Kick-off: three-syringe laboratory pump with a separate touchscreen control box

Research labs that spin fibres from polymer solutions need three needles fed at one rate for hours. They will buy this pump from our catalogue, and their own technicians will repair it, so hand tools must be enough. We plan 200 a year.

What it must do:
- Hold standard syringes from 1 to 100 mL, with barrels of 6 to 45 mm: three at once up to 30 mL, two of 50 mL or one of 100 mL. Refilling is by hand.
- Drive three 10 mL Luer-lock syringes at 4 bar together. Rated thrust is 250 N, usable travel 150 mm and top speed 16 mm/s.
- Deliver 0.01 to 999.99 mL/h from each syringe.
- Stop by itself when a syringe is empty, or when a needle blocks, before a Luer lock sees the 32 N it is proved to.
- Hold its position if the power fails.

The 10 mL syringe has a 16.5 mm barrel, a 14.5 mm bore and a 29 x 19 x 2 mm flange. Its empty plunger stands 12.5 mm behind the flange (ISO 7886-1). Tips follow ISO 80369-7.

Surroundings: users clip a high-voltage supply to the needles. Nothing near the syringes may carry that voltage to the operator, and a stray spark needs a safe path to earth. Ethanol and acetone drip on the pump; the controls stand clear of drips. Operators wear gloves. Rooms reach 40 °C. Mains is 110 to 220 V AC, and only low voltage may enter our housings.

Both units side by side must fit 420 mm of bench width, 500 mm of depth with plugs, and 250 mm of height, not counting syringes and cables. Total mass is at most 7 kg.

We are a small instrument maker with machining, sheet, printing, welding and electronics benches. Outside moulders, foundries, extruders, finishers and component distributors serve us.

---

**What the syringes ask of the drive**

A 14.5 mm bore has an area of 165 mm². At 4 bar each plunger needs 66 N, plus about 10 N of piston drag, so three need 228 N. That fits the rated 250 N. I take 300 N as the structural load, because any force limit needs room above the rating.

The speed comes from the smallest syringe. A 1 mL barrel with a bore of about 4.7 mm needs 16 mm/s to deliver 999.99 mL/h, but little force. At the other end, 0.01 mL/h from a 10 mL syringe is only 0.06 mm/h.

**One pusher, with the motor far from the needles**

One pusher drives all three plungers, which gives equal travel with one motor. Motor, screw and syringes stand in line from rear to front. The alternative is to fold the motor under the deck with a belt. A 42 mm motor would fit the 50 mm space there and save about 75 mm of length. But the in-line pump is 463 mm deep with its plug, within the 500 mm allowed, and folding would add a belt and put the heat among the wires. In line wins.

**A plastic frame with a metal force loop**

The high voltage and the solvents call for an insulating frame that resists both. An aluminium frame would be stiffer, but it would put a conductor beside every barrel. I use polypropylene (PP) plate: 15 mm for the front plate, deck and bearing plate, 40 mm for the syringe holder, 6 mm for the walls.

PP creeps, so the thrust should travel in metal as far as possible. Two hardened 10 mm rods tie the front plate to an aluminium retainer behind the bearing plate. At the rear, the retainer is clamped directly on the rods' ends. At the front, washers on the rods' ends hold the PP plate. The largest syringe loads plate and holder 57 mm above the rods, and they lever on the deck 43.5 mm below them. The washers therefore carry 300 x (1 + 57/43.5) = 693 N. They bear on 196 mm² of plastic, which gives 3.5 MPa. Whether PP creeps too far under that in a 40 °C room has to be worked out; if it does, the washers must be larger.

**Grooves for every barrel**

The holder and front plate share three V-grooves of 72 degrees at 31 mm pitch, 19 mm deep to the point of the V, which is rounded. The pitch leaves 2 mm between the 29 mm flanges of 10 mL syringes. A 45 mm barrel lies on the middle groove's edges, with its axis 57 mm above the screw.

An acetal bar on two M4 studs of PEEK clamps the barrels, and a silicone pad under it evens the grip. The bar lifts 37 mm. Barrels of 14 mm and less sink below the holder's top, where the bar can't reach them, so a loose comb with three fingers goes under it.

**Screw, motor and guides**

A ball screw would run easily but turn back under load, and would need a brake. A Tr8 x 2 screw has a slope of 2/(π x 7) = 0.09, so friction above about 0.09 locks it.

With 30 % efficiency, 250 N needs 250 x 2/(2π x 0.3) = 265 N mm. A NEMA 17 stepper holds 550 N mm at 2 A, and half of that gives 259 N. Below 15 rpm, where feeds can last for hours, I cut the current to 1.6 A to limit heat. Half torque then gives only 207 N on a dry screw, so slow feeding at full thrust relies on grease. Three quarters of the torque gives 311 N when dry. That is only 13 N above the highest force limit, 298 N, so whether the cell stops the motor before it stalls also hangs on the screw's real efficiency.

The screw's 5.5 mm core is 189 mm long between nut and bearing at the front of the travel. It buckles at about 2.4 kN.

The largest syringe tips the pusher with 300 x 57 = 17,100 N mm. One bush on each rod would have to take that within its own length. Two on each rod, 33 mm apart between centres, carry 17,100/33/2 = 259 N each, against 549 N static. The front bushes sit in a 20 mm PP pusher plate and the rear ones in a 30 mm acetal carriage, which also holds the nut.

**Feeling a blocked needle**

Motor current is a poor measure of force through a screw with this much friction. A through-hole load cell behind the thrust bearing reads it directly. The bearing slides in its seat, and the motor's coupling hub stands 0.4 mm off its disc, so no thrust bypasses the cell.

Software sets a limit for each syringe size. A separate comparator blocks the feed at 290 N, give or take 8. If all 298 N fell on one 10 mL syringe, the pressure would be 18 bar. On the 4.42 mm mouth of the needle hub that is 28 N, below 32 N.

**Knowing when a syringe is empty**

Two sealed reed switches stand in blind holes under the deck, away from drips. A magnet in the carriage opens the rear one. The front one answers to a magnet in a limit dog, which slides 18 mm along the carriage and is set by hand on an empty syringe. Either switch blocks the pulses towards its end in hardware.

**Making 200 a year**

The frame is flat plate, and 200 sets a year don't justify moulds. Plain plates are routed. Plates with bearing or bush seats are milled, with the seats bored in one set-up so that the rods run parallel. This asks for through bores, cutter radii in inner corners, and edge threads made in jigs. Deck, floor and bearing plate stand in 2 mm grooves with 0.6 mm of play for the sheet's tolerance. Threads for screws in the frame plates' edges are 14 mm deep. The thumb nuts and the holder's plugs are turned, and the pad is cut by laser. Screw, rods, bushes, bearings, motor, load cell, switches and touch panel are bought.

**Wires and earth**

No wire moves with the pusher. One loom in the pump ends in keyed plugs, and one ten-pole cable joins the units. A tag on the motor plate earths the motor and, through pillars and retainer, the rods and screw. That path runs on to a 4 mm earth socket on the box. The adapter supplies 24 V. The panel is resistive, with a stylus for gloved hands.

**Assembly and repair**

Rods, pusher, screw, load cell and motor are built as one rigid unit. It is lowered into the deck and fixed from below. Then come front plate, holder, rear plate with loom, floor, walls and lid. Repair goes the same way back, with hexagon keys, spanners, pliers for the holder's plugs and a deep socket for the lock nut. The screw is greased every 500 hours.

**Check against the brief**

- Syringe range: barrels of 6 to 45 mm fit, the smallest with the comb. Whether the flanges of three 30 mL syringes clear each other at 31 mm pitch is to be tested.
- 4 bar in three 10 mL syringes, 250 N: not shown yet. At 2 A, 259 N is only 4 % above the rating, on an assumed efficiency. At 1.6 A, half torque needs a screw of 250 x 2/(2π x 220) = 36 %. The greased screw has to be measured before release; if it stays below that, the motor must be stronger.
- Travel 150 mm: met by calculation, at 167 mm as set for 10 mL syringes and at 155 mm with the dog fully forward. Each switching point varies by 1.7 mm, which leaves at least 155 - 2 x 1.7 = 151.6 mm. With frame, rods and screw 16 mm shorter, only 139 mm would remain with the dog fully forward.
- 16 mm/s: 480 rpm, at light force; to be tested.
- Flow range: to be tested, above all for steadiness. At 0.01 mL/h a 10 mL syringe gets one 0.05 µL step every 19 s, and larger ones step more rarely.
- Stop when empty: open. As drawn, the dog's switch opens 0.5 mm before a 10 mL plunger reaches its end, while the switching point varies by 1.7 mm. How well it repeats once the user has set the dog is to be tested for every size; the dog may have to be set further forward.
- Blocked needle: met by calculation for 10 mL, 28 N against 32 N. Missed for smaller syringes, which rely on the software's limit alone; that limit is to be tested. If the program fails, 298 N on one 1 mL syringe puts 264 N on its lock. The comparator needs its own threshold for each size, set by a hand switch so that a failed program can't raise it. A 1 mL syringe must stay below 36 N, so its threshold would be 28 N, give or take 8, while the drag of three pistons alone can take 30 N. The thresholds, and whether the cell can hold them, have to be worked out and tested. The model below doesn't have this switch yet, and that holds up its release.
- Holding without power: expected, since a screw of 30 % efficiency locks itself; to be tested with fresh grease.
- High voltage: to be tested, and so is the spark's path to earth, from rods and screw to the socket. Bare metal studs, nuts and screw heads beside the barrels would be insulated only by the plastic round them. The clamp's studs and nuts are therefore PEEK, which costs more, and the heads of the holder's steel screws lie 21 mm deep under plastic plugs, since a spark can creep round a cap. Until the test is passed, the high voltage must be off before anyone touches the clamp or the holder.
- Solvents: PP and acetal suit ethanol and acetone, but the plate joints aren't sealed; leakage is to be tested.
- 40 °C room: I estimate 78 °C at the motor in a long run at full thrust; to be tested.
- Mains: met; only 24 V enters the housings.
- Gloves: met at the screen, with the stylus; the 13 mm thumb nuts are to be tested.
- Bench space: met at 367 x 463 x 226 mm, against 420 x 500 x 250 mm.
- Mass: about 6 kg estimated, against 7 kg.
- Hand tools: met for the mechanics; the link sockets are soldered to their wires, so a technician needs a soldering iron or a made-up loom.

Other trade-offs: the cell feels only the sum of three forces, so it can't tell which needle is blocked, and three 1 mL syringes must share the limit of one. Steps are counted without an encoder. The stop key is on the panel and the power switch is at the rear. The pusher can crush a hand with 298 N, so the control box has a latching stop button on its front that cuts the driver's supply. Once it is released, the feed waits until it is started on the panel. The locked screw still holds the hand after a stop, until a spanner on its flats in front of the bearing plate turns it back, 2 mm a turn. How long that takes is to be tested. The hazard stays open: a guard or a quick release for the pusher must be designed before the pump is sold.

design.py (build123d, millimetres) builds the pieces and their assembly, and ends with product, the parts list, where each made piece names the folder of its shop programs. Its other words: bodies: what moves as one, the first standing still; joins: how the copies of a body hold; joints: a tree, each at 0 in the pose drawn; after: joints that move first; holds_by: the pair that keeps a setting, or hand, or load; stops: copies that meet at the end of a range; couples: gears, screws, belts and cables; followers: pushed along until they touch; cables: drawn only; order: each copy with the way it comes from, and how far; show: about six seconds of the product at work; comes_out: pulls right out; beside: lies by the product; pushed: stays until it is moved on; yearly: how many are made in a year; spec: the ratings, loads, sizes and flows of such a product; drives: what moves each axis; tools: tool points with their payload; unit: two parts of one bought reducer or screw. Part 1 of 3:

FILE: design.py
"""Three-syringe laboratory pump with a separate touchscreen box, screwed together from polypropylene plate."""

import math

from build123d import *


# ---------------------------------------------------------------- screws and holes
PITCH = {3: 0.5, 4: 0.7, 5: 0.8, 6: 1, 8: 1}  # ISO metric coarse; M8 is fine
CORE = {3: 2.5, 4: 3.3, 5: 4.2, 8: 7}  # tap drills
CLEAR = {3: 3.4, 4: 4.5, 5: 5.5}  # clearance drills
CAP_HEAD = {3: (5.5, 2.5), 4: (7, 3), 5: (8.5, 4)}  # ISO 4762: head diameter, key
SUNK_HEAD = {3: (6.7, 2), 4: (9, 2.5)}  # ISO 10642: head diameter, key
WASHER_D, WASHER_BORE, WASHER_T = 10, 5.3, 1  # ISO 7089 M5
LARGE_WASHER_D = 15  # ISO 7093 M5
EDGE_THREAD = 14  # depth of a thread in a plate's edge
RUN_OUT = {3: 2.5, 4: 2.5, 5: 2.5, 8: 1.5}  # the tap drill goes this much deeper than the thread
LEAD_IN = 0.5  # chamfer at the mouth of a seat
DOWEL_D, DOWEL_L, DOWEL_DEPTH = 4, 16, 8.5  # ISO 2338
DOWEL_TIGHT, DOWEL_FREE, DOWEL_PILOT, DOWEL_PILOT_DEPTH = 3.97, 4.03, 3.8, 9.5  # reamers, and the drill before them
HOUSING_DEPTH, HOUSING_PLAY = 2, 0.6  # grooves in which one plate stands in another, with room for the sheet's tolerance

# ---------------------------------------------------------------- pump frame
# x runs across from the middle, y back from the front plate's face, and heights count from the lead screw's axis.
AXIS_Z = 123  # lead screw and guide rods above the bench
PUMP_FOOT_H = 12
UNDERSIDE = PUMP_FOOT_H - AXIS_Z
WIDTH = 120  # between the side walls
LENGTH = 381
FRONT_T, FRONT_H, SHOULDER_R = 15, 150, 8
FRONT_TOP = UNDERSIDE + FRONT_H
WALL_T, WALL_H, BAY_H, WALL_STEP_R = 6, 95, 155, 3.5
WALL_TOP, BAY_TOP = UNDERSIDE + WALL_H, UNDERSIDE + BAY_H
DECK_T, DECK_TOP = 15, -36
DECK_MID, DECK_UNDER = DECK_TOP - DECK_T / 2, DECK_TOP - DECK_T
BAY_Y, BEARING_PLATE_T = 256, 15  # the bearing plate is the motor bay's front
REAR_T, REAR_TAP_IN = 10, 4  # its edge threads lie this far from the outer face
REAR_Y = LENGTH - REAR_T
PLATE_FOOT = DECK_TOP - HOUSING_DEPTH  # lower edge of the bearing plate, which stands in the deck
DECK_Y0, DECK_Y1 = FRONT_T - HOUSING_DEPTH, REAR_Y + HOUSING_DEPTH
FLOOR_T, FLOOR_MID, FLOOR_PLAY = 6, UNDERSIDE + 7, 0.6
LID_T = 6
BEARING_PLATE_MID, REAR_TAP_Y = BAY_Y + BEARING_PLATE_T / 2, LENGTH - REAR_TAP_IN
LOW_SCREW_H, HIGH_SCREW_H = UNDERSIDE + WALL_H / 2, 21
DECK_SIDE_Y = (85, 183, 281)
DECK_FRONT_X, DECK_REAR_X = (-40, 0, 40), (-40, 40)
PLATE_SCREW_X = (-24, 24)  # up through the deck
LID_SCREW_X = (-46, 46)
PUMP_FOOT_X = (-51, 51)
WALL_HOLES = [(FRONT_T / 2, LOW_SCREW_H), *[(y, DECK_MID) for y in DECK_SIDE_Y], (BEARING_PLATE_MID, HIGH_SCREW_H),
              (REAR_TAP_Y, HIGH_SCREW_H), (REAR_TAP_Y, LOW_SCREW_H)]
LID_HOLES = [(x, y) for y in (BEARING_PLATE_MID, REAR_TAP_Y) for x in LID_SCREW_X]
DECK_PLATE_HOLES = [(x, BEARING_PLATE_MID) for x in PLATE_SCREW_X]
VENT_W, VENT_L, VENT_PITCH = 4, 34, 10  # too narrow for a finger
MOTOR_VENT_L, MOTOR_VENT_PITCH, MOTOR_VENT_H = 60, 12, 4  # tall, so that air enters below the motor and leaves above it
MOTOR_VENTS = [(k * MOTOR_VENT_PITCH, MOTOR_VENT_H) for k in range(-3, 4)]
WALL_VENT_Y = 303  # the same vents go on along both side walls, beside the motor and its plate
WALL_VENTS = [(WALL_VENT_Y + k * MOTOR_VENT_PITCH, MOTOR_VENT_H) for k in range(6)]
PANEL_WEB, SOCKET_POCKET_D, ROCKER_POCKET_D = 2, 21, 28  # a plate is thinned to this round a socket or switch
PUMP_SOCKET_H = -78

# ---------------------------------------------------------------- syringe holder and clamp
HOLDER_T, HOLDER_H = 40, 65
GROOVE_PITCH, GROOVE_DEPTH, GROOVE_ANGLE = 31, 19, 72
GROOVE_ROOT_R = 2.1  # the cutter rounds the root of each V
GROOVE_X = (-GROOVE_PITCH, 0, GROOVE_PITCH)
GROOVE_TIP = FRONT_TOP - GROOVE_DEPTH
GROOVE_HALF = GROOVE_DEPTH * math.tan(math.radians(GROOVE_ANGLE / 2))
HOLDER_SCREWS = [(-50, 20), (0, -13), (50, 20)]
HOLDER_DOWELS = [(-50, -13), (50, -13)]
HEAD_SINK, HEAD_WAY_D = 25, 8  # the holder screws' heads lie deep in the holder, away from sparks and fingers
HEAD_PLUG_L, HEAD_PLUG_PLAY, HEAD_PLUG_BAND, HEAD_PLUG_GRIP = 20, 0.2, 4, 0.1  # a plug covers each head; only a band behind its rim is tight
HEAD_PLUG_RIM, HEAD_PLUG_OUT = 11, 4  # pliers draw it by its rim
STUD_X, STUD_Y, STUD_L, STUD_IN = (-50, 50), -9, 74, 10
STUD_THREAD, STUD_TOP = STUD_IN + 1.5, FRONT_TOP - STUD_IN + STUD_L
LOCK_SET, LOCK_THREAD = 6, 8  # a set screw from behind keeps each stud from turning with its nut
STUD_LOCKS = [(x, FRONT_TOP - STUD_IN / 2) for x in STUD_X]
BAR_L, BAR_W, BAR_T, BAR_R = 122, 18, 10, 2
BAR_SLOT_L, BAR_LAND = 8, 2  # one stud runs in a slot and the other in a short land above one, so that the bar tilts 9 degrees without wedging
BAR_SLOT_DEPTHS = (BAR_T - BAR_LAND, BAR_T)
PAD_L, PAD_W, PAD_T, PAD_SUNK = 84, 10, 4, 2.5  # silicone under the bar evens the grip on the three barrels
PAD_GRIP, PAD_SQUEEZE = 0.3, 0.8  # its pocket is this much under size; the barrels press this far into it
COMB_L, COMB_W, COMB_AT = 86, 8, (-200, 225)  # it lies behind the box until it is needed
FINGER_W, FINGER_L, FINGER_ROOT_R = 8, 11, 3.5  # stood under the bar, the comb reaches barrels of 6 to 14 in the grooves
THUMB_D, THUMB_T, THUMB_NECK, THUMB_H = 13, 3, 7.5, 7.5
BAR_LIFT, LARGEST_D = 37, 45  # it opens for the largest barrel
LARGEST_H = FRONT_TOP + math.sqrt((LARGEST_D / 2) ** 2 - GROOVE_HALF**2)  # that barrel's axis: it lies on the groove's edges

# ---------------------------------------------------------------- 10 mL syringe with an ISO 80369-7 Luer lock
BARREL_D, BARREL_BORE, BARREL_L, BARREL_CONE = 16.5, 14.5, 97, 4
GRIP_L, GRIP_W, GRIP_T = 29, 19, 2
LUER_D, LUER_L, LUER_TAPER, LUER_BORE = 4, 10, 0.06, 2
COLLAR_D, COLLAR_L, COLLAR_BACK = 10.5, 9.4, 2.1  # the clear lock collar, and how far the cone stands out of it
LUER_THREAD, LUER_PITCH = 7.8, 2.5  # two starts; the lock holds the needle against 32 N
HUB_D, HUB_L, HUB_ON = 7.5, 22, 7
HUB_NECK_D, HUB_NECK_L, HUB_LUG_W, HUB_LUG_T = 6.7, 5, 3.5, 1  # the neck stands in the collar, and two lugs on its rim run in the thread
NEEDLE_D, NEEDLE_BORE, NEEDLE_OUT, NEEDLE_IN = 0.9, 0.6, 36, 8
PISTON_L, THUMB_REST_D, THUMB_REST_T, RIB_T = 8, 18, 1.5, 1.2
PLUNGER_OUT = 12.5  # ISO 7886-1: when it is empty, the plunger stands this far behind the flange
PLUNGER_L = BARREL_L + PLUNGER_OUT
SYRINGE_H = GROOVE_TIP + BARREL_D / 2 / math.sin(math.radians(GROOVE_ANGLE / 2))
BAR_H = SYRINGE_H + BARREL_D / 2 + PAD_T - PAD_SUNK - PAD_SQUEEZE
GRIP_Y = FRONT_T + GRIP_T

# ---------------------------------------------------------------- pusher, guides and screw
PUSHER_Y, PUSHER_W, PUSHER_T, PUSHER_TOP, PUSHER_BOTTOM, PUSHER_R = 90, 118, 20, 85, -24, 6
SCREW_WAY_D = 12
ROD_D, ROD_X, ROD_THREAD = 10, (-38, 38), 18
ROD_SINK_D, ROD_SINK = LARGE_WASHER_D + 1, 7  # the rod screws' heads lie under the holder
ROD_Y0, ROD_Y1 = ROD_SINK, BAY_Y + BEARING_PLATE_T  # the rods pass right through both plates, and their screws clamp metal on metal
BUSH_D, BUSH_L, BUSH_FLANGE, BUSH_FT, BUSH_PCD, BUSH_HEAD, BUSH_SINK = 19, 29, 40, 6, 29, 7.5, 4.1  # LMF10
# Two bushes on each rod, 33 apart, take the tipping moment: the load cell caps the thrust at 300 N, which on a barrel of 45 puts 260 N on each, of 549 N static
CARRIAGE_W, CARRIAGE_T, CARRIAGE_TOP, CARRIAGE_R = 106, 30, 19, 4
CARRIAGE_Y = PUSHER_Y + PUSHER_T
CARRIAGE_BACK = CARRIAGE_Y + CARRIAGE_T
NUT_FLANGE, NUT_FT, NUT_BARREL, NUT_L, NUT_BOSS, NUT_PCD = 22, 3.5, 10.2, 15, 1.5, 16
NUT_SEAT_D, NUT_SINK_D, NUT_SINK, NUT_THREAD = 10.3, 23, 9, 10
NUT_Y = CARRIAGE_BACK - NUT_SINK
PLUNGER_GAP = 0.2  # the pusher is jogged up to the thumb rests
FORWARD = GRIP_Y + PLUNGER_OUT - PUSHER_Y  # the pusher's travel until these syringes are empty; without them it goes on to the front plate
BACKWARD = BAY_Y - CARRIAGE_BACK - BUSH_FT  # and until the rear bushes meet the bearing plate
EMPTY = FORWARD + PLUNGER_GAP  # the plungers' travel
THRUST_BEARING, FLOAT_BEARING = (6, 22, 7, 12.5), (5, 16, 5, 8.5)  # 636 and 625: bore, outside, width, inner ring
BEARING_GRIP = 0.04  # the front bearing's seat in the plastic is this much under size
BEARING_PLAY, END_PLAY = 0.04, 0.2  # the thrust bearing slides in its seat, so that all its thrust, 0.22 of its static rating at most, reaches the load cell
THRUST_SEAT_D, FLOAT_SEAT_D = THRUST_BEARING[1] + BEARING_PLAY, FLOAT_BEARING[1] - BEARING_GRIP
THRUST_SEAT, THRUST_WAY_D = THRUST_BEARING[2] + END_PLAY, 17
FLOAT_SEAT, FLOAT_WAY_D = FLOAT_BEARING[2], 11
CELL_D, CELL_BORE, CELL_T, CELL_BOSS_D, CELL_BOSS_H = 38, 16, 10, 21, 1  # through-hole load cell: the bearing's outer ring bears on its boss
CELL_RIM_D, CELL_RELIEF = 30, 0.5  # it stands on its rim, outside this diameter
CELL_OUTLET_D, CELL_OUTLET_L, CELL_OUTLET_Z, CELL_LEAD_D = 4, 4, 2.5, 2  # its lead leaves upward, this far from its back
CELL_WAY_D, CELL_SINK = CELL_D + 2, 5  # it reaches this far into the bearing plate, and touches it nowhere
CELL_SEAT_D, CELL_SEAT = CELL_D + 0.2, CELL_T - CELL_SINK  # the retainer centres it
CELL_SLOT_W, CELL_SLOT_L = CELL_OUTLET_D + 0.5, 16  # the outlet lies in this slot, which keeps the cell from turning
CELL_Y = ROD_Y1 - CELL_SINK
THRUST_Y = CELL_Y - THRUST_BEARING[2]
RETAINER_W, RETAINER_H, RETAINER_T, RETAINER_R = 96, 48, 9.53, 4  # it hands the thrust from the load cell to the rods, and bonds them
RETAINER_WAY_D = 24  # clears the coupling
RETAINER_SCREWS = [(x, h) for x in (-24, 24) for h in (-13, 13)]
CELL_SLOT = (0, RETAINER_H / 2 - CELL_SLOT_W)
AMP_X, AMP_L, AMP_W, AMP_H, AMP_PITCH, AMP_THREAD = 31, 34, 9, 14, 26, 8  # the cell's amplifier, on the retainer's upper edge
AMP_HOLES = (-AMP_PITCH / 2, AMP_PITCH / 2)
PILLAR_D, PILLAR_BORE, PILLAR_L, PILLAR_SEAT = 10, 5.3, 35, 2  # they carry the motor plate on the rods' ends
PILLAR_SEAT_D, PILLAR_Y = PILLAR_D + 0.1, ROD_Y1 + RETAINER_T - PILLAR_SEAT
MOTOR_PLATE_W, MOTOR_PLATE_H, MOTOR_PLATE_T, MOTOR_PLATE_R = 104, 60, 6.35, 4
MOTOR_Y = PILLAR_Y + PILLAR_L - PILLAR_SEAT + MOTOR_PLATE_T
MOTOR_S, MOTOR_L, MOTOR_P, MOTOR_DEEP, MOTOR_PILOT, MOTOR_PH = 42.3, 48, 31, 4.5, 22, 2  # NEMA 17
MOTOR_SHAFT, MOTOR_SL, MOTOR_FLAT_L, MOTOR_FRONT, MOTOR_REAR, MOTOR_CH, MOTOR_WIRE = 5, 24, 15, 8, 9, 4.5, 1.2
MOTOR_SEAT_D = MOTOR_PILOT + 0.1
MOTOR_HOLES = [(x, h) for x in (-MOTOR_P / 2, MOTOR_P / 2) for h in (-MOTOR_P / 2, MOTOR_P / 2)]
XH_PITCH, XH_ENDS, XH_T, XH_H, XH_WALL, XH_PLUG_H = 2.5, 2.4, 5.8, 7, 0.8, 3  # JST XH sockets, on the motor's rear cap and on the amplifier
MOTOR_POLES, AMP_POLES = 4, 3
COUPLING_D, COUPLING_L, COUPLING_DISC, COUPLING_SCREW_IN = 20, 25, 3, 4
COUPLING_HUB = (COUPLING_L - COUPLING_DISC) / 2
COUPLING_GAP = 0.4  # the motor's hub is set this far off the disc, so that no thrust passes the load cell by
COUPLING_Y = MOTOR_Y - MOTOR_SL - COUPLING_GAP - COUPLING_DISC - COUPLING_HUB
COUPLING_Y1 = COUPLING_Y + COUPLING_L + COUPLING_GAP
SCREW_D, SCREW_LEAD, SCREW_ROOT, SCREW_Y0, SCREW_Y1 = 8, 2, 5.5, 4, 290  # Tr8 x 2 with the ISO 2901 profile
THREAD_Y0, THREAD_Y1, FLAT_DEPTH, FLAT_L = 16, 250, 0.5, 6
SPANNER_FLATS, SPANNER_Y1 = 6, BAY_Y - 0.5  # the flats lie wholly in front of the bearing plate, where a spanner 4 thick holds the screw while the lock nut is tightened
LOCK_THREAD_Y0, LOCK_THREAD_Y1 = CELL_Y - 1, CELL_Y + 9  # M6: a lock nut draws the thrust bearing against the screw's shoulder
TAG_X, TAG_T, TAG_L, TAG_THREAD = 30, 0.5, 11, 9  # the earth tag, on the motor plate's upper edge


def circle_points(pcd, start, centre=(0, 0)):
    """Four places on a bolt circle."""
    return [(centre[0] + pcd / 2 * math.cos(math.radians(a)), centre[1] + pcd / 2 * math.sin(math.radians(a))) for a in range(start, start + 360, 90)]


ROD_PLACES = [(x, 0) for x in ROD_X]
BUSH_SCREWS = [p for centre in ROD_PLACES for p in circle_points(BUSH_PCD, 0, centre)]
CARRIAGE_SCREWS = [p for centre in ROD_PLACES for p in circle_points(BUSH_PCD, 45, centre)]  # through the rear bushes' flanges
NUT_SCREWS = circle_points(NUT_PCD, 45)

# ---------------------------------------------------------------- limit switches and the pump's wire ways
# Two sealed reed switches stand in blind holes under the deck, out of reach of drips and sparks. The rear one answers to a magnet in the carriage,
# the front one to a magnet in the limit dog, which is set for the syringe: jog up to an empty one, and slide the dog forward until the switch opens.
MAGNET_D, MAGNET_L, MAGNET_SEAT_D, MAGNET_PILOT, MAGNET_PILOT_DEPTH = 8, 4, 7.91, 7.8, 5  # pressed into seats from an undersize 5/16 reamer
MAGNET_X, MAGNET_H, LUG_W, LUG_ROOT_R = 44, DECK_TOP + 1, 18, 5
DOG_T, DOG_PLAY, DOG_OUTER, DOG_TOP, DOG_HEAD_X, DOG_FOOT_X, DOG_R = 12, 0.25, 58.5, 35, 27, 37, 2
DOG_PIN, DOG_PIN_D, DOG_PIN_L, DOG_PIN_IN = (47, 27), 5, 45, 15  # the dog slides on this pin, and its thumb screw bears on it
DOG_PIN_TIGHT, DOG_PIN_FREE, DOG_PIN_PILOT = 4.97, 5.1, 4.8
DOG_SCREW_L, DOG_SCREW_HEAD, DOG_SCREW_RIM, DOG_SCREW_H, DOG_SCREW_COLLAR = 12, 16, 3.5, 9.5, 8
DOG_TRAVEL = CARRIAGE_T - DOG_T
FIRST_TRIP = 24  # the dog stops the pusher's face between this y and 18 behind it, which suits empty syringes of 1 to 100 mL
FRONT_TRIP, REAR_TRIP = 30, PUSHER_Y + BACKWARD - 3  # as it is set for these syringes; 3 before the rear stop. The stroke between them is 167, and 155 with the dog fully forward
DOG_SET = FRONT_TRIP - FIRST_TRIP
DOG_Y, REAR_MAGNET_Y = CARRIAGE_BACK - DOG_T / 2 - DOG_SET, CARRIAGE_Y + CARRIAGE_T / 2
SW_THREAD, SW_L, SW_IN, SW_HOLE_DEPTH, SW_NUT_FLATS, SW_NUT_H = 8, 30, 8, 9.5, 13, 4
SW_SOCKET_D, SW_SOCKET_L, SW_PLUG_D, SW_PLUG_H, SW_PLUG_L, SW_RING_D, SW_RING_L = 5.4, 6, 9, 13, 18, 10, 5  # M8 connector, IEC 61076-2-104
SW_REACH = 11  # a switch is open while its magnet is within this distance along the travel, give or take 1.7; screwing it in or out trims that
SWITCHES = [(MAGNET_X, DOG_Y + FRONT_TRIP - PUSHER_Y - SW_REACH), (-MAGNET_X, REAR_MAGNET_Y + REAR_TRIP - PUSHER_Y + SW_REACH)]
LOOM_SLOT, LOOM_SLOT_L, LOOM_SLOT_W = (48, 340), 26, 12  # inside the motor bay; the plugs of motor and amplifier and the earth tag pass through it
CLIP_D, CLIP_W, CLIP_T, CLIP_HX, CLIP_END, CLIP_THREAD = 3, 10, 1, 9, 14, 9.5
CLIPS = [(1, 130), (1, 301), (-1, 301)]  # side, y
CLIP_HOLES = [(side * (MAGNET_X - CLIP_HX), y) for side, y in CLIPS]

# Corners (x, h, radius), clockwise.
CARRIAGE_OUTLINE = [(-CARRIAGE_W / 2, CARRIAGE_TOP, CARRIAGE_R), (CARRIAGE_W / 2, CARRIAGE_TOP, CARRIAGE_R), (CARRIAGE_W / 2, PUSHER_BOTTOM, CARRIAGE_R),
                    (LUG_W - CARRIAGE_W / 2, PUSHER_BOTTOM, LUG_ROOT_R), (LUG_W - CARRIAGE_W / 2, MAGNET_H, CARRIAGE_R), (-CARRIAGE_W / 2, MAGNET_H, CARRIAGE_R)]
DOG_INNER, DOG_OVER, DOG_UNDER = CARRIAGE_W / 2 + DOG_PLAY, CARRIAGE_TOP + DOG_PLAY, PUSHER_BOTTOM - DOG_PLAY  # it reaches round the carriage's end
DOG_OUTLINE = [(DOG_OUTER, DOG_TOP, DOG_R), (DOG_OUTER, MAGNET_H, DOG_R), (DOG_FOOT_X, MAGNET_H, DOG_R), (DOG_FOOT_X, DOG_UNDER, DOG_R),
               (DOG_INNER, DOG_UNDER, CARRIAGE_R), (DOG_INNER, DOG_OVER, CARRIAGE_R), (DOG_HEAD_X, DOG_OVER, DOG_R), (DOG_HEAD_X, DOG_TOP, DOG_R)]

# ---------------------------------------------------------------- control box
# x runs across from the middle, y back from the face, and z up from the top of the bottom plate.
BOX_W, BOX_H, BOX_T, BOX_FOOT_H = 208, 140, 8, 8
BOX_D = 160
BOX_AT = (-192, 12, BOX_FOOT_H + BOX_T)  # where it stands beside the pump
INNER_W, INNER_H = BOX_W - 2 * BOX_T, BOX_H - 2 * BOX_T
BOX_SCREW_X, BOX_SCREW_Y = (-76, 76), (38, BOX_D - 38)
BOX_HOLES = [*[(x, y) for y in (BOX_T / 2, BOX_D - BOX_T / 2) for x in BOX_SCREW_X], *[(s * (BOX_W - BOX_T) / 2, y) for s in (-1, 1) for y in BOX_SCREW_Y]]
BOX_FEET = [(x, y) for y in (13, BOX_D - 13) for x in BOX_SCREW_X]
BEZEL_W, BEZEL_H, BEZEL_T, BEZEL_R = 138, 85, 5, 4
GLASS_W, GLASS_H, GLASS_T, GLASS_SUNK = 96, 56, 1, 1.5
PANEL_LAMPS, PANEL_LAMP_D = [*[(56, h) for h in (5, -4, -13)], (51, -31)], 2
PANEL_W, PANEL_H, PANEL_DEEP, PANEL_R = 131, 79, 28, 4
WINDOW_W, WINDOW_H, SCREEN_Z = PANEL_W + 1, PANEL_H + 1, INNER_H / 2
PANEL_CLAMP_X, PANEL_CLAMP_Y, PANEL_CLAMP_RISE = (-45, 45), 21, 4.5
PANEL_POWER_AT, PANEL_SERIAL_AT = (-48, -14), (10, 8)  # plugs on the panel's back
STYLUS_X, STYLUS_Z, STYLUS_OUT, STYLUS_L, STYLUS_D, STYLUS_GRIP = -86, -5, 9.5, 124, 12, (45, 91)
STYLUS_RIB, STYLUS_RIB_W, STYLUS_RIB_OUT = (91, 107), 3, 6.5  # along the side of its head
PEN_CLIP_Z, PEN_CLIP_H, PEN_CLIP_WALL, PEN_CLIP_MOUTH, PEN_CLIP_BASE = 78, 14, 1.6, 10.6, 3
CORD_HOLE, CORD_HOLE_D = (-91, 49), 2
STOP_X, STOP_HOLE, STOP_THREAD, STOP_NECK, STOP_NUT_H = 84, 16.2, 16, 14, 4  # latching stop button, beside the middle of the screen
STOP_HEAD_D, STOP_HEAD_H, STOP_COLLAR_D, STOP_OUT, STOP_BODY_D, STOP_DEEP = 28, 10, 20, 22, 14.5, 32
CORD_LOOP = 95  # the cord's slack lies this far back under the box, which makes 300 of cord
FITTING_Z, INLET_X, FUSE_X, ROCKER_X, BOX_SOCKET_X, EARTH_X = 85, -75, -48, -15, 50, 80  # on the socket plate
INLET_HOLE, FUSE_HOLE, ROCKER_HOLE, GX_HOLE, EARTH_HOLE = 12.2, 12.2, 20, 16.2, 8.2
BOX_VENTS = [(55 + k * VENT_PITCH, 37) for k in range(-3, 4)]  # clear of the thread in the plate's lower edge
BOARD_W, BOARD_L, BOARD_T, BOARD_R, BOARD_HOLE = 90, 98, 1.6, 2, 3.2
BOARD_AT, STANDOFF_H, STANDOFF_THREAD = (-45, 99), 10, 7
BOARD_HOLES = [(x, y) for x in (-40, 40) for y in (-44, 44)]
STANDOFFS = [(BOARD_AT[0] + x, BOARD_AT[1] + y) for x, y in BOARD_HOLES]
POLE_PITCH, HEADER_H, PLUG_H = 3.81, 9.2, 11
CONNECTORS = {"J1": (-27, 28, 0, 2), "J2": (-9, 28, 0, 2), "J3": (38, -21, 90, 6), "J4": (-22, -40, 0, 4), "J5": (23, 28, 0, 6), "J6": (22, -40, 0, 2)}  # x, y, turn, poles
DRIVER_AT, DRIVER_W, DRIVER_L, DRIVER_H, DRIVER_BASE, DRIVER_CASE_L, DRIVER_PITCH = (60, 101), 55, 86, 24, 4, 68, 78
DRIVER_TERMINAL, DRIVER_TERMINAL_Z = 11, 12
DRIVER_BLOCKS = [(-18.6, 6), (18.6, 6)]  # y and poles: pulse, direction, +5 V, enable and RS-485; then supply and motor
DRIVER_HOLES = [(DRIVER_AT[0], DRIVER_AT[1] + s * DRIVER_PITCH / 2) for s in (-1, 1)]
GX_THREAD, GX_FRONT, GX_BACK, GX_CUP, GX_BORE, GX_PC, GX_PLUG_L, GX_PLUG_GAP, LINK_D = 16, 11.5, 7.5, 4.5, 13.2, 8.4, 39, 1, 6.5  # GX16-10
GX_PINS = [(GX_PC / 2 * math.cos(a), GX_PC / 2 * math.sin(a)) for a in (math.radians(90 + (k + 0.5) * 360 / 9) for k in range(9))] + [(0, 0)]
INLET_NECK, INLET_L, INLET_FLANGE_H, INLET_DEEP, INLET_TAG, DC_PLUG_L = 12, 14, 2, 10, 4.5, 30  # barrel socket 5.5 x 2.5
EARTH_BORE, EARTH_TUBE, EARTH_NECK, EARTH_PITCH, EARTH_L = 4, 5.6, 8, 0.75, 14  # earth socket for a 4 mm plug
EARTH_HEAD, EARTH_HEAD_H, EARTH_NUT_H, EARTH_TAB = 11, 2.5, 2.5, 8
FUSE_NECK, FUSE_L, FUSE_TAG = 12, 26, 6
ROCKER_DEPTH, ROCKER_TAB, ROCKER_TAB_Z, ROCKER_BALL, ROCKER_TIP = 14, 8, 3.5, 16.6, 10
ADAPTER_AT, ADAPTER_W, ADAPTER_L, ADAPTER_H, ADAPTER_TAIL = (-190, 310), 52, 88, 37, 10  # it lies behind the box

UP = (Align.CENTER, Align.CENTER, Align.MIN)
DOWN = (Align.CENTER, Align.CENTER, Align.MAX)


# ================================================================ features
def facing(point, way):
    """A place whose z points out of the work."""
    return Plane(origin=point, z_dir=way).location


def on_face(points, z):
    """Places on a plate's upper face."""
    return [Pos(x, y, z) for x, y in points]


def on_back(points):
    """Places on a plate's lower face."""
    return [facing((x, y, 0), (0, 0, -1)) for x, y in points]


def on_sides(width, along, z):
    """Places on a plate's left and right edges."""
    return [facing((s * width / 2, y, z), (s, 0, 0)) for s in (-1, 1) for y in along]


def on_end(y, way, across, z):
    """Places on the edge at y, which looks along way."""
    return [facing((x, y, z), (0, way, 0)) for x in across]


def holes(places, d, depth):
    with Locations(*places):
        Cylinder(d / 2, depth, align=DOWN, mode=Mode.SUBTRACT)


def blind_threads(places, m, depth=EDGE_THREAD):
    holes(places, m, depth)
    holes(places, CORE[m], depth + RUN_OUT[m])


def lead_ins(places, d, size=LEAD_IN):
    with Locations(*places):
        Cone(d / 2, d / 2 + size, size, align=DOWN, mode=Mode.SUBTRACT)


def seats(places, d, depth):
    holes(places, d, depth)
    lead_ins(places, d)


def dowel_holes(places, d):
    seats(places, d, DOWEL_DEPTH)
    holes(places, DOWEL_PILOT, DOWEL_PILOT_DEPTH)


def magnet_seats(places):
    seats(places, MAGNET_SEAT_D, MAGNET_L)
    holes(places, MAGNET_PILOT, MAGNET_PILOT_DEPTH)


def slots(points, length, width, t):
    """Through slots along y."""
    with BuildSketch() as sketch:
        with Locations(*points):
            SlotOverall(length, width, rotation=90)
    extrude(sketch.sketch, amount=t, mode=Mode.SUBTRACT)


def housing(middle, t, z):
    """A groove right across the face at z, for a plate t thick."""
    with Locations((0, middle, z)):
        Box(WIDTH, t + HOUSING_PLAY, 2 * HOUSING_DEPTH, mode=Mode.SUBTRACT)


def blank(width, y0, y1):
    with Locations((0, (y0 + y1) / 2)):
        Rectangle(width, y1 - y0)


def cradle_outline(bottom):
    """The outline that the holder and the front plate share: round shoulders and three V-grooves."""
    with BuildSketch(mode=Mode.PRIVATE) as outline:
        blank(WIDTH, bottom, FRONT_TOP)
        fillet(outline.vertices().group_by(Axis.Y)[-1], SHOULDER_R)
        with Locations(*[(x, GROOVE_TIP) for x in GROOVE_X]):
            Polygon((0, 0), (GROOVE_HALF, GROOVE_DEPTH), (-GROOVE_HALF, GROOVE_DEPTH), align=None, mode=Mode.SUBTRACT)
        fillet(outline.vertices().filter_by_position(Axis.Y, GROOVE_TIP - 1, GROOVE_TIP + 1), GROOVE_ROOT_R)
    return outline.sketch


def rounded_outline(corners):
    with BuildSketch(mode=Mode.PRIVATE) as outline:
        Polygon(*[(x, y) for x, y, _ in reversed(corners)], align=None)
        for x, y, radius in corners:
            fillet(outline.vertices().sort_by_distance((x, y, 0))[0], radius)
    return outline.sketch


def hex_socket(z, key, depth):
    with BuildSketch(Plane.XY.offset(z), mode=Mode.PRIVATE) as socket:
        RegularPolygon(key / 2, 6, major_radius=False)
    extrude(Plane.XY.offset(z) * socket.sketch_local, amount=-depth, mode=Mode.SUBTRACT)


def turned(*points):
    """A half section (radius, z) for a revolve about z."""
    with BuildSketch(mode=Mode.PRIVATE) as section:
        with BuildLine():
            Polyline(*points, close=True)
        make_face()
    return Plane.XZ * section.sketch


# Threads in the plates' edges. The plates that stand across the pump have z = 0 at their rear face.
FRONT_EDGES = on_sides(WIDTH, [LOW_SCREW_H], FRONT_T / 2) + on_end(UNDERSIDE, -1, PUMP_FOOT_X, FRONT_T / 2)
HOLDER_EDGES = on_end(FRONT_TOP, 1, STUD_X, -STUD_Y)
DECK_EDGES = on_sides(WIDTH, DECK_SIDE_Y, DECK_T / 2) + on_end(DECK_Y1, 1, DECK_REAR_X, DECK_T / 2)
DECK_FRONT_EDGE = on_end(DECK_Y0, -1, DECK_FRONT_X, DECK_T / 2)
BEARING_PLATE_EDGES = (on_sides(WIDTH, [HIGH_SCREW_H], BEARING_PLATE_T / 2) + on_end(PLATE_FOOT, -1, PLATE_SCREW_X, BEARING_PLATE_T / 2)
                       + on_end(BAY_TOP, 1, LID_SCREW_X, BEARING_PLATE_T / 2))
MOTOR_PLATE_EDGE = on_end(MOTOR_PLATE_H / 2, 1, [TAG_X], MOTOR_PLATE_T / 2)
RETAINER_EDGE = on_end(RETAINER_H / 2, 1, [AMP_X + x for x in AMP_HOLES], RETAINER_T / 2)
REAR_EDGES = (on_sides(WIDTH, [LOW_SCREW_H, HIGH_SCREW_H], REAR_TAP_IN) + on_end(BAY_TOP, 1, LID_SCREW_X, REAR_TAP_IN)
              + on_end(UNDERSIDE, -1, PUMP_FOOT_X, REAR_TAP_IN))
CARRIAGE_EDGE = on_end(MAGNET_H, -1, [-MAGNET_X], CARRIAGE_BACK - REAR_MAGNET_Y)
NUT_THREADS = [facing((x, h, NUT_SINK), (0, 0, -1)) for x, h in NUT_SCREWS]
DOG_FOOT_EDGE, DOG_SIDE_EDGE = on_end(MAGNET_H, -1, [MAGNET_X], DOG_T / 2), [facing((DOG_OUTER, DOG_PIN[1], DOG_T / 2), (1, 0, 0))]
BOX_END_EDGES = on_end(0, -1, BOX_SCREW_X, BOX_T / 2) + on_end(INNER_H, 1, BOX_SCREW_X, BOX_T / 2)
BOX_SIDE_EDGES = on_end(0, -1, BOX_SCREW_Y, BOX_T / 2) + on_end(INNER_H, 1, BOX_SCREW_Y, BOX_T / 2)


# ================================================================ made pieces of the pump
def make_front_plate():
    with BuildPart() as plate:
        extrude(cradle_outline(UNDERSIDE), amount=FRONT_T)
        housing(DECK_MID, DECK_T, 0)
        housing(FLOOR_MID, FLOOR_T, 0)
        holes(on_face([(x, DECK_MID) for x in DECK_FRONT_X], FRONT_T), CLEAR[5], FRONT_T)
        seats(on_back([(0, 0)]), FLOAT_SEAT_D, FLOAT_SEAT)  # pressed in; the screw's shoulder, 1 behind it, keeps it captive
        holes([Pos(0, 0, FRONT_T)], FLOAT_WAY_D, FRONT_T)
        holes(on_face(ROD_PLACES, FRONT_T), ROD_SINK_D, ROD_SINK)
        seats(on_back(ROD_PLACES), ROD_D, FRONT_T)
        holes(on_face(HOLDER_SCREWS, FRONT_T), 4, FRONT_T)
        dowel_holes(on_face(HOLDER_DOWELS, FRONT_T), DOWEL_TIGHT)
        blind_threads(FRONT_EDGES, 4)
    return plate.part


def make_holder():
    with BuildPart() as holder:
        extrude(cradle_outline(FRONT_TOP - HOLDER_H), amount=HOLDER_T)
        holes(on_face(HOLDER_SCREWS, HOLDER_T), CLEAR[4], HOLDER_T)
        seats(on_face(HOLDER_SCREWS, HOLDER_T), HEAD_WAY_D, HEAD_SINK)
        dowel_holes(on_back(HOLDER_DOWELS), DOWEL_FREE)
        blind_threads(HOLDER_EDGES, 4, STUD_THREAD)
        blind_threads(on_back(STUD_LOCKS), 3, LOCK_THREAD)
    return holder.part


def make_holder_plug():
    """z = 0 is the holder's front face."""
    with BuildPart() as plug:
        Cylinder((HEAD_WAY_D - HEAD_PLUG_PLAY) / 2, HEAD_PLUG_L, align=DOWN)
        chamfer(plug.edges().group_by(Axis.Z)[0], LEAD_IN)
        Cylinder((HEAD_WAY_D + HEAD_PLUG_GRIP) / 2, HEAD_PLUG_BAND, align=DOWN)
        Cylinder(HEAD_PLUG_RIM / 2, HEAD_PLUG_OUT, align=UP)
    return plug.part


def make_clamp_bar():
    with BuildPart() as bar:
        with BuildSketch():
            RectangleRounded(BAR_L, BAR_W, BAR_R)
        extrude(amount=BAR_T)
        holes([Pos(STUD_X[0], 0, BAR_T)], CLEAR[4], BAR_T)
        for x, depth in zip(STUD_X, BAR_SLOT_DEPTHS):
            with BuildSketch():
                with Locations((x, 0)):
                    SlotOverall(BAR_SLOT_L, CLEAR[4])
            extrude(amount=depth, mode=Mode.SUBTRACT)
        with BuildSketch():
            SlotOverall(PAD_L - PAD_GRIP, PAD_W - PAD_GRIP)
        extrude(amount=PAD_SUNK, mode=Mode.SUBTRACT)
    return bar.part


def make_clamp_pad():
    with BuildPart() as pad:
        with BuildSketch():
            SlotOverall(PAD_L, PAD_W)
        extrude(amount=PAD_T)
    return pad.part


def make_comb():
    with BuildPart() as comb:
        with BuildSketch() as outline:
            Rectangle(COMB_L, COMB_W)
            with Locations(*[(x, COMB_W / 2) for x in GROOVE_X]):
                Rectangle(FINGER_W, FINGER_L, align=(Align.CENTER, Align.MIN))
            roots = outline.vertices().group_by(Axis.Y)[1].sort_by(Axis.X)[1:-1]
            corners = outline.vertices() - roots
            fillet(roots, FINGER_ROOT_R)
            fillet([outline.vertices().sort_by_distance(corner)[0] for corner in corners], BAR_R)
        extrude(amount=BAR_T)
    return comb.part


def make_thumb_nut():
    with BuildPart() as nut:
        Cylinder(THUMB_NECK / 2, THUMB_H, align=UP)
        with Locations((0, 0, THUMB_H)):
            Cylinder(THUMB_D / 2, THUMB_T, align=DOWN)  # knurled rim
        chamfer(nut.edges().filter_by(GeomType.CIRCLE).group_by(SortBy.RADIUS)[-1], LEAD_IN)
        holes([Pos(0, 0, THUMB_H)], 4, THUMB_H)
    return nut.part


def make_side_wall():
    with BuildPart() as wall:
        with BuildSketch() as outline:
            Polygon((0, UNDERSIDE), (LENGTH, UNDERSIDE), (LENGTH, BAY_TOP), (BAY_Y, BAY_TOP), (BAY_Y, WALL_TOP), (0, WALL_TOP), align=None)
            fillet(outline.vertices().sort_by_distance((BAY_Y, WALL_TOP, 0))[0], WALL_STEP_R)
        extrude(amount=WALL_T)
        holes(on_face(WALL_HOLES, WALL_T), CLEAR[4], WALL_T)
        slots(WALL_VENTS, MOTOR_VENT_L, VENT_W, WALL_T)
    return wall.part


def make_deck():
    with BuildPart() as deck:
        with BuildSketch():
            blank(WIDTH, DECK_Y0, DECK_Y1)
        extrude(amount=DECK_T)
        housing(BEARING_PLATE_MID, BEARING_PLATE_T, DECK_T)
        holes(on_face(DECK_PLATE_HOLES, DECK_T), CLEAR[4], DECK_T)
        slots([LOOM_SLOT], LOOM_SLOT_L, LOOM_SLOT_W, DECK_T)
        blind_threads(on_back(CLIP_HOLES), 4, CLIP_THREAD)
        blind_threads(on_back(SWITCHES), SW_THREAD, SW_HOLE_DEPTH)
        blind_threads(DECK_EDGES, 4)
        blind_threads(DECK_FRONT_EDGE, 5)
    return deck.part


def make_floor():
    with BuildPart() as floor:  # it closes the wire bay under the deck
        with BuildSketch():
            blank(WIDTH - FLOOR_PLAY, DECK_Y0 + FLOOR_PLAY / 2, DECK_Y1 - FLOOR_PLAY / 2)
        extrude(amount=FLOOR_T)
    return floor.part


def make_bearing_plate():
    with BuildPart() as plate:
        with BuildSketch():
            blank(WIDTH, PLATE_FOOT, BAY_TOP)
        extrude(amount=BEARING_PLATE_T)
        holes(on_back([(0, 0)]), CELL_WAY_D, CELL_SINK)
        seats([facing((0, 0, CELL_SINK), (0, 0, -1))], THRUST_SEAT_D, THRUST_SEAT)  # the load cell behind it takes the thrust
        holes([Pos(0, 0, BEARING_PLATE_T)], THRUST_WAY_D, BEARING_PLATE_T)
        holes(on_back(RETAINER_SCREWS), 3, BEARING_PLATE_T)
        seats(on_face(ROD_PLACES, BEARING_PLATE_T), ROD_D, BEARING_PLATE_T)
        blind_threads(BEARING_PLATE_EDGES, 4)
    return plate.part


def make_motor_plate():
    with BuildPart() as plate:
        with BuildSketch():
            RectangleRounded(MOTOR_PLATE_W, MOTOR_PLATE_H, MOTOR_PLATE_R)
        extrude(amount=MOTOR_PLATE_T)
        seats(on_back([(0, 0)]), MOTOR_SEAT_D, MOTOR_PLATE_T)  # NEMA 17 pilot and holes
        holes(on_back(MOTOR_HOLES), CLEAR[3], MOTOR_PLATE_T)
        holes(on_back(ROD_PLACES), CLEAR[5], MOTOR_PLATE_T)
        seats(on_face(ROD_PLACES, MOTOR_PLATE_T), PILLAR_SEAT_D, PILLAR_SEAT)
        blind_threads(MOTOR_PLATE_EDGE, 3, TAG_THREAD)
    return plate.part


def make_rear_plate():
    with BuildPart() as plate:
        with BuildSketch():
            blank(WIDTH, UNDERSIDE, BAY_TOP)
        extrude(amount=REAR_T)
        housing(DECK_MID, DECK_T, REAR_T)
        housing(FLOOR_MID, FLOOR_T, REAR_T)
        holes(on_face([(x, DECK_MID) for x in DECK_REAR_X], REAR_T), CLEAR[4], REAR_T)
        holes([Pos(0, PUMP_SOCKET_H, REAR_T)], SOCKET_POCKET_D, REAR_T - PANEL_WEB)
        holes([Pos(0, PUMP_SOCKET_H, REAR_T)], GX_HOLE, REAR_T)
        slots(MOTOR_VENTS, MOTOR_VENT_L, VENT_W, REAR_T)
        blind_threads(REAR_EDGES, 4)
    return plate.part


def make_motor_lid():
    with BuildPart() as lid:
        with BuildSketch():
            blank(WIDTH + 2 * WALL_T, BAY_Y, LENGTH)
        extrude(amount=LID_T)
        holes(on_face(LID_HOLES, LID_T), CLEAR[4], LID_T)
    return lid.part


def make_pusher_plate():
    with BuildPart() as plate:
        with BuildSketch() as outline:
            blank(PUSHER_W, PUSHER_BOTTOM, PUSHER_TOP)
            fillet(outline.vertices().group_by(Axis.Y)[-1], PUSHER_R)
        extrude(amount=PUSHER_T)
        seats(on_face(ROD_PLACES, PUSHER_T), BUSH_D, PUSHER_T)
        holes([Pos(0, 0, PUSHER_T)], SCREW_WAY_D, PUSHER_T)
        holes(on_face(BUSH_SCREWS + CARRIAGE_SCREWS, PUSHER_T), 4, PUSHER_T)
        seats(on_back([DOG_PIN]), DOG_PIN_TIGHT, DOG_PIN_IN)
        holes(on_back([DOG_PIN]), DOG_PIN_PILOT, DOG_PIN_IN + 1)
    return plate.part


def make_carriage():
    with BuildPart() as carriage:
        extrude(rounded_outline(CARRIAGE_OUTLINE), amount=CARRIAGE_T)
        seats(on_back(ROD_PLACES), BUSH_D, CARRIAGE_T)  # for the rear bushes; the ends of the front ones centre the carriage in them
        lead_ins(on_face(ROD_PLACES, CARRIAGE_T), BUSH_D)
        holes(on_back([(0, 0)]), NUT_SINK_D, NUT_SINK)
        seats([facing((0, 0, NUT_SINK), (0, 0, -1))], NUT_SEAT_D, CARRIAGE_T)
        blind_threads(NUT_THREADS, 3, NUT_THREAD)
        holes(on_back(CARRIAGE_SCREWS), CLEAR[4], CARRIAGE_T)
        magnet_seats(CARRIAGE_EDGE)
    return carriage.part


def make_limit_dog():
    with BuildPart() as dog:
        extrude(rounded_outline(DOG_OUTLINE), amount=DOG_T)
        seats(on_face([DOG_PIN], DOG_T), DOG_PIN_FREE, DOG_T)
        holes(DOG_SIDE_EDGE, 4, DOG_OUTER - DOG_PIN[0])
        magnet_seats(DOG_FOOT_EDGE)
    return dog.part


def make_bearing_retainer():
    with BuildPart() as retainer:
        with BuildSketch():
            RectangleRounded(RETAINER_W, RETAINER_H, RETAINER_R)
        extrude(amount=RETAINER_T)
        seats([Pos(0, 0, RETAINER_T)], CELL_SEAT_D, CELL_SEAT)
        with BuildSketch(Plane.XY.offset(RETAINER_T)):
            with Locations(CELL_SLOT):
                SlotOverall(CELL_SLOT_L, CELL_SLOT_W, rotation=90)
        extrude(amount=-CELL_SEAT, mode=Mode.SUBTRACT)
        holes(on_back([(0, 0)]), RETAINER_WAY_D, RETAINER_T)
        holes(on_back(RETAINER_SCREWS), CLEAR[3], RETAINER_T)
        holes(on_back(ROD_PLACES), CLEAR[5], RETAINER_T)
        seats(on_back(ROD_PLACES), PILLAR_SEAT_D, PILLAR_SEAT)
        blind_threads(RETAINER_EDGE, 3, AMP_THREAD)
    return retainer.part


# ================================================================ made pieces of the control box
def make_box_top():
    with BuildPart() as top:
        with BuildSketch():
            blank(BOX_W, 0, BOX_D)
        extrude(amount=BOX_T)
        holes(on_face(BOX_HOLES, BOX_T), CLEAR[4], BOX_T)
    return top.part


def make_box_bottom():
    with BuildPart() as bottom:
        with BuildSketch():
            blank(BOX_W, 0, BOX_D)
        extrude(amount=BOX_T)
        holes(on_back(BOX_HOLES), CLEAR[4], BOX_T)
        holes(on_back(BOX_FEET + DRIVER_HOLES), 4, BOX_T)
        holes(on_back(STANDOFFS), 3, BOX_T)
    return bottom.part


def make_box_side():
    with BuildPart() as side:
        with BuildSketch():
            Rectangle(BOX_D, INNER_H, align=(Align.MIN, Align.MIN))
        extrude(amount=BOX_T)
        blind_threads(BOX_SIDE_EDGES, 4)
    return side.part


def make_screen_plate():
    with BuildPart() as plate:
        with BuildSketch():
            blank(INNER_W, 0, INNER_H)
            with Locations((0, SCREEN_Z)):
                RectangleRounded(WINDOW_W, WINDOW_H, PANEL_R, mode=Mode.SUBTRACT)  # the panel's cut-out
        extrude(amount=BOX_T)
        holes(on_face([(STYLUS_X, PEN_CLIP_Z)], BOX_T), 3, BOX_T)
        holes(on_face([CORD_HOLE], BOX_T), CORD_HOLE_D, BOX_T)
        holes(on_face([(STOP_X, SCREEN_Z)], BOX_T), STOP_HOLE, BOX_T)
        blind_threads(BOX_END_EDGES, 4)
    return plate.part


def make_socket_plate():
    with BuildPart() as plate:
        with BuildSketch():
            blank(INNER_W, 0, INNER_H)
        extrude(amount=BOX_T)
        for x, d in ((INLET_X, INLET_HOLE), (FUSE_X, FUSE_HOLE), (ROCKER_X, ROCKER_HOLE), (BOX_SOCKET_X, GX_HOLE), (EARTH_X, EARTH_HOLE)):
            holes([Pos(x, FITTING_Z, BOX_T)], d, BOX_T)
        holes([Pos(ROCKER_X, FITTING_Z, BOX_T)], ROCKER_POCKET_D, BOX_T - PANEL_WEB)
        holes(on_face([(BOX_SOCKET_X, FITTING_Z), (EARTH_X, FITTING_Z)], BOX_T), SOCKET_POCKET_D, BOX_T - PANEL_WEB)
        slots(BOX_VENTS, VENT_L, VENT_W, BOX_T)
        blind_threads(BOX_END_EDGES, 4)
    return plate.part


def make_controller_board():
    with BuildPart() as board:
        with BuildSketch():
            RectangleRounded(BOARD_W, BOARD_L, BOARD_R)
        extrude(amount=BOARD_T)
        holes(on_face(BOARD_HOLES, BOARD_T), BOARD_HOLE, BOARD_T)
    return board.part


# ================================================================ standard parts
def shank(m, length):
    """A plain thread from z = 0 down, with a chamfered tip."""
    tip = 0.12 * m
    revolve(turned((0, 0), (m / 2, 0), (m / 2, tip - length), (m / 2 - tip, -length), (0, -length)), Axis.Z)


def make_cap_screw(m, length):
    head, key = CAP_HEAD[m]
    with BuildPart() as screw:
        Cylinder(head / 2, m, align=UP)
        chamfer(screw.edges().group_by(Axis.Z)[-1], 0.09 * m)
        shank(m, length)
        hex_socket(m, key, 0.55 * m)
    return screw.part


def make_sunk_screw(m, length):
    head, key = SUNK_HEAD[m]
    with BuildPart() as screw:
        Cone(m / 2, head / 2, (head - m) / 2, align=DOWN)
        shank(m, length)
        hex_socket(0, key, 0.44 * m)
    return screw.part


def make_set_screw(m, length):
    with BuildPart() as screw:
        shank(m, length)
        hex_socket(0, m / 2, 0.39 * length)
    return screw.part


def make_dog_screw():
    with BuildPart() as screw:
        with Locations((0, 0, DOG_SCREW_H)):
            Cylinder(DOG_SCREW_HEAD / 2, DOG_SCREW_RIM, align=DOWN)  # knurled rim
        chamfer(screw.edges().filter_by(GeomType.CIRCLE), 0.4)
        Cylinder(DOG_SCREW_COLLAR / 2, DOG_SCREW_H, align=UP)
        shank(4, DOG_SCREW_L)
    return screw.part


def make_lock_nut():
    with BuildPart() as nut:
        with BuildSketch():
            RegularPolygon(5, 6, major_radius=False)
        extrude(amount=5.2)
        Cylinder(4.7, 7, align=UP)  # the crown round the nylon ring
        holes([Pos(0, 0, 7)], 6, 7)
    return nut.part


def make_stud():
    with BuildPart() as stud:
        shank(4, STUD_L)
        chamfer(stud.edges().group_by(Axis.Z)[-1], LEAD_IN)
    return stud.part

def make_sleeve(outside, bore, length):
    """A washer or a spacer."""
    with BuildPart() as sleeve:
        Cylinder(outside / 2, length, align=UP)
        holes([Pos(0, 0, length)], bore, length)
    return sleeve.part


def make_dowel(d, length):
    with BuildPart() as dowel:
        Cylinder(d / 2, length, align=UP)
        chamfer(dowel.edges().filter_by(GeomType.CIRCLE), 0.1 * d)
    return dowel.part


def make_magnet():
    with BuildPart() as magnet:
        Cylinder(MAGNET_D / 2, MAGNET_L, align=UP)
        chamfer(magnet.edges().filter_by(GeomType.CIRCLE), 0.2)
    return magnet.part


def make_inner_ring(bearing):
    bore, _, width, ring = bearing
    with BuildPart() as inner:
        Cylinder(ring / 2, width, align=UP)
        holes([Pos(0, 0, width)], bore, width)
    return inner.part


def make_outer_ring(bearing):
    _, outside, width, ring = bearing
    with BuildPart() as outer:
        Cylinder(outside / 2, width, align=UP)
        chamfer(outer.edges().filter_by(GeomType.CIRCLE), 0.3)
        holes([Pos(0, 0, width)], ring + 0.1, width)
        holes([Pos(0, 0, width), *on_back([(0, 0)])], 0.85 * outside, 0.3)  # the shields lie below the faces
    return outer.part


def make_guide_rod():
    length = ROD_Y1 - ROD_Y0
    with BuildPart() as rod:
        Cylinder(ROD_D / 2, length, align=UP)
        chamfer(rod.edges().filter_by(GeomType.CIRCLE), LEAD_IN)
        holes([Pos(0, 0, length), *on_back([(0, 0)])], 5, ROD_THREAD)
    return rod.part


def make_ball_bush():
    sleeve = BUSH_L - BUSH_FT
    with BuildPart() as bush:
        Cylinder(BUSH_D / 2, sleeve, align=DOWN)
        chamfer(bush.edges().group_by(Axis.Z)[0], 0.4)
        Cylinder(BUSH_FLANGE / 2, BUSH_FT, align=UP)
        holes(on_face(circle_points(BUSH_PCD, 0), BUSH_FT), CLEAR[4], BUSH_FT)
        holes(on_face(circle_points(BUSH_PCD, 0), BUSH_FT), BUSH_HEAD, BUSH_SINK)
        holes([Pos(0, 0, BUSH_FT), facing((0, 0, -sleeve), (0, 0, -1))], 15.4, 0.6)  # the wipers lie a little inside
        holes([Pos(0, 0, BUSH_FT)], ROD_D + 0.04, BUSH_L)
    return bush.part


def make_lead_screw():
    """Along z, which counts as the pump's y does; the coupling's flat faces +y."""
    crest, root, neck, end = SCREW_D / 2, SCREW_ROOT / 2, THRUST_BEARING[0] / 2, MOTOR_SHAFT / 2 - 0.01
    with BuildPart() as turn:  # one turn of the groove, with flanks of 15 degrees
        with BuildLine() as helix:
            Helix(SCREW_LEAD, SCREW_LEAD, crest)
        with BuildSketch(Plane.XZ):
            Polygon((root, -0.3), (crest + 0.25, -0.7), (crest + 0.25, 0.7), (root, 0.3), align=None)
        sweep(path=helix.line, is_frenet=True)
    with BuildPart() as screw:
        journal = FLOAT_BEARING[0] / 2 - 0.01  # it slides in its bearing, and the nut passes over it
        revolve(turned((0, SCREW_Y0), (journal - LEAD_IN, SCREW_Y0), (journal, SCREW_Y0 + LEAD_IN), (journal, THREAD_Y0), (crest - 0.01, THREAD_Y0),
                       (crest - 0.01, THRUST_Y), (neck, THRUST_Y), (neck, LOCK_THREAD_Y1 - LEAD_IN), (end, LOCK_THREAD_Y1), (end, SCREW_Y1 - LEAD_IN),
                       (end - LEAD_IN, SCREW_Y1), (0, SCREW_Y1)), Axis.Z)
        with Locations((0, MOTOR_SHAFT / 2 - FLAT_DEPTH, COUPLING_Y + COUPLING_SCREW_IN)):
            Box(SCREW_D, FLAT_DEPTH, FLAT_L, align=(Align.CENTER, Align.MIN, Align.CENTER), mode=Mode.SUBTRACT)
        with Locations(*[(s * crest, 0, SPANNER_Y1) for s in (-1, 1)]):
            Box(SCREW_D - SPANNER_FLATS, SCREW_D, FLAT_L, align=DOWN, mode=Mode.SUBTRACT)  # flats for the spanner
        with Locations(*[Pos(0, 0, z) * Rot(0, 0, 200) for z in range(THREAD_Y0 - SCREW_LEAD, THREAD_Y1, SCREW_LEAD)]):
            add(turn.part, mode=Mode.SUBTRACT)
    return screw.part


def make_lead_nut():
    with BuildPart() as nut:
        Cylinder(NUT_FLANGE / 2, NUT_FT, align=UP)
        with Locations((0, 0, NUT_FT + NUT_BOSS)):
            Cylinder(NUT_BARREL / 2, NUT_L, align=DOWN)
        holes([Pos(0, 0, NUT_FT + NUT_BOSS)], SCREW_D, NUT_L)
        holes(on_face(NUT_SCREWS, NUT_FT), 3.5, NUT_FT)
    return nut.part


def make_load_cell():
    """Its back lies on z = 0, and its lead leaves along +y."""
    with BuildPart() as cell:
        Cylinder(CELL_D / 2, CELL_T - CELL_BOSS_H, align=UP)
        chamfer(cell.edges().filter_by(GeomType.CIRCLE), 0.3)
        Cylinder(CELL_BOSS_D / 2, CELL_T, align=UP)
        with Locations(facing((0, 0, CELL_OUTLET_Z), (0, 1, 0))):
            Cylinder(CELL_OUTLET_D / 2, CELL_D / 2 + CELL_OUTLET_L, align=UP)
        holes(on_back([(0, 0)]), CELL_RIM_D, CELL_RELIEF)
        holes([Pos(0, 0, CELL_T)], CELL_BORE, CELL_T)
    return cell.part


def make_cell_amplifier():
    with BuildPart() as amplifier:
        Box(AMP_L, AMP_W, AMP_H, align=UP)
        fillet(amplifier.edges().filter_by(Axis.Z), 0.5)
        holes([Pos(x, 0, AMP_H) for x in AMP_HOLES], CLEAR[3], AMP_H)
    return amplifier.part


def make_coupling_hub():
    """Oldham hub with its outer face on z = 0; its tongue lies at 45 degrees to the set screw, so that both hubs are locked from above."""
    with BuildPart() as hub:
        Cylinder(COUPLING_D / 2, COUPLING_HUB - 2.5, align=UP)
        chamfer(hub.edges().group_by(Axis.Z)[0], LEAD_IN)
        with BuildSketch():
            Circle(COUPLING_D / 2 - 1)
            Rectangle(COUPLING_D, 4, rotation=45, mode=Mode.INTERSECT)
        extrude(amount=COUPLING_HUB)
        seats(on_back([(0, 0)]), MOTOR_SHAFT, COUPLING_HUB)
        holes([facing((0, COUPLING_D / 2, COUPLING_SCREW_IN), (0, 1, 0))], 4, COUPLING_D / 2)
    return hub.part


def make_coupling_disc():
    with BuildPart() as disc:
        Cylinder(COUPLING_D / 2, COUPLING_DISC + 5)
        with Locations(Pos(0, 0, COUPLING_DISC / 2) * Rot(0, 0, 90), facing((0, 0, -COUPLING_DISC / 2), (0, 0, -1))):
            Box(COUPLING_D, 4, 2.5, align=UP, mode=Mode.SUBTRACT)  # crossed slots for the tongues
            Cylinder(MOTOR_SHAFT / 2 + 0.2, 2.5, align=UP, mode=Mode.SUBTRACT)
    return disc.part


def motor_slice(top, length):
    with BuildSketch(mode=Mode.PRIVATE) as square:
        Rectangle(MOTOR_S, MOTOR_S)
        chamfer(square.vertices(), MOTOR_CH)
    extrude(Plane.XY.offset(top) * square.sketch, amount=-length)


def make_motor_caps():
    with BuildPart() as caps:
        motor_slice(0, MOTOR_FRONT)
        motor_slice(MOTOR_REAR - MOTOR_L, MOTOR_REAR)
        Cylinder(MOTOR_PILOT / 2, MOTOR_PH, align=UP)
        holes([Pos(0, 0, MOTOR_PH)], MOTOR_SHAFT + 0.2, MOTOR_PH + MOTOR_FRONT - 1)
        holes(on_face(MOTOR_HOLES, 0), 3, MOTOR_DEEP)
    return caps.part


def make_motor_stator():
    with BuildPart() as stator:
        motor_slice(-MOTOR_FRONT, MOTOR_L - MOTOR_FRONT - MOTOR_REAR)
    return stator.part
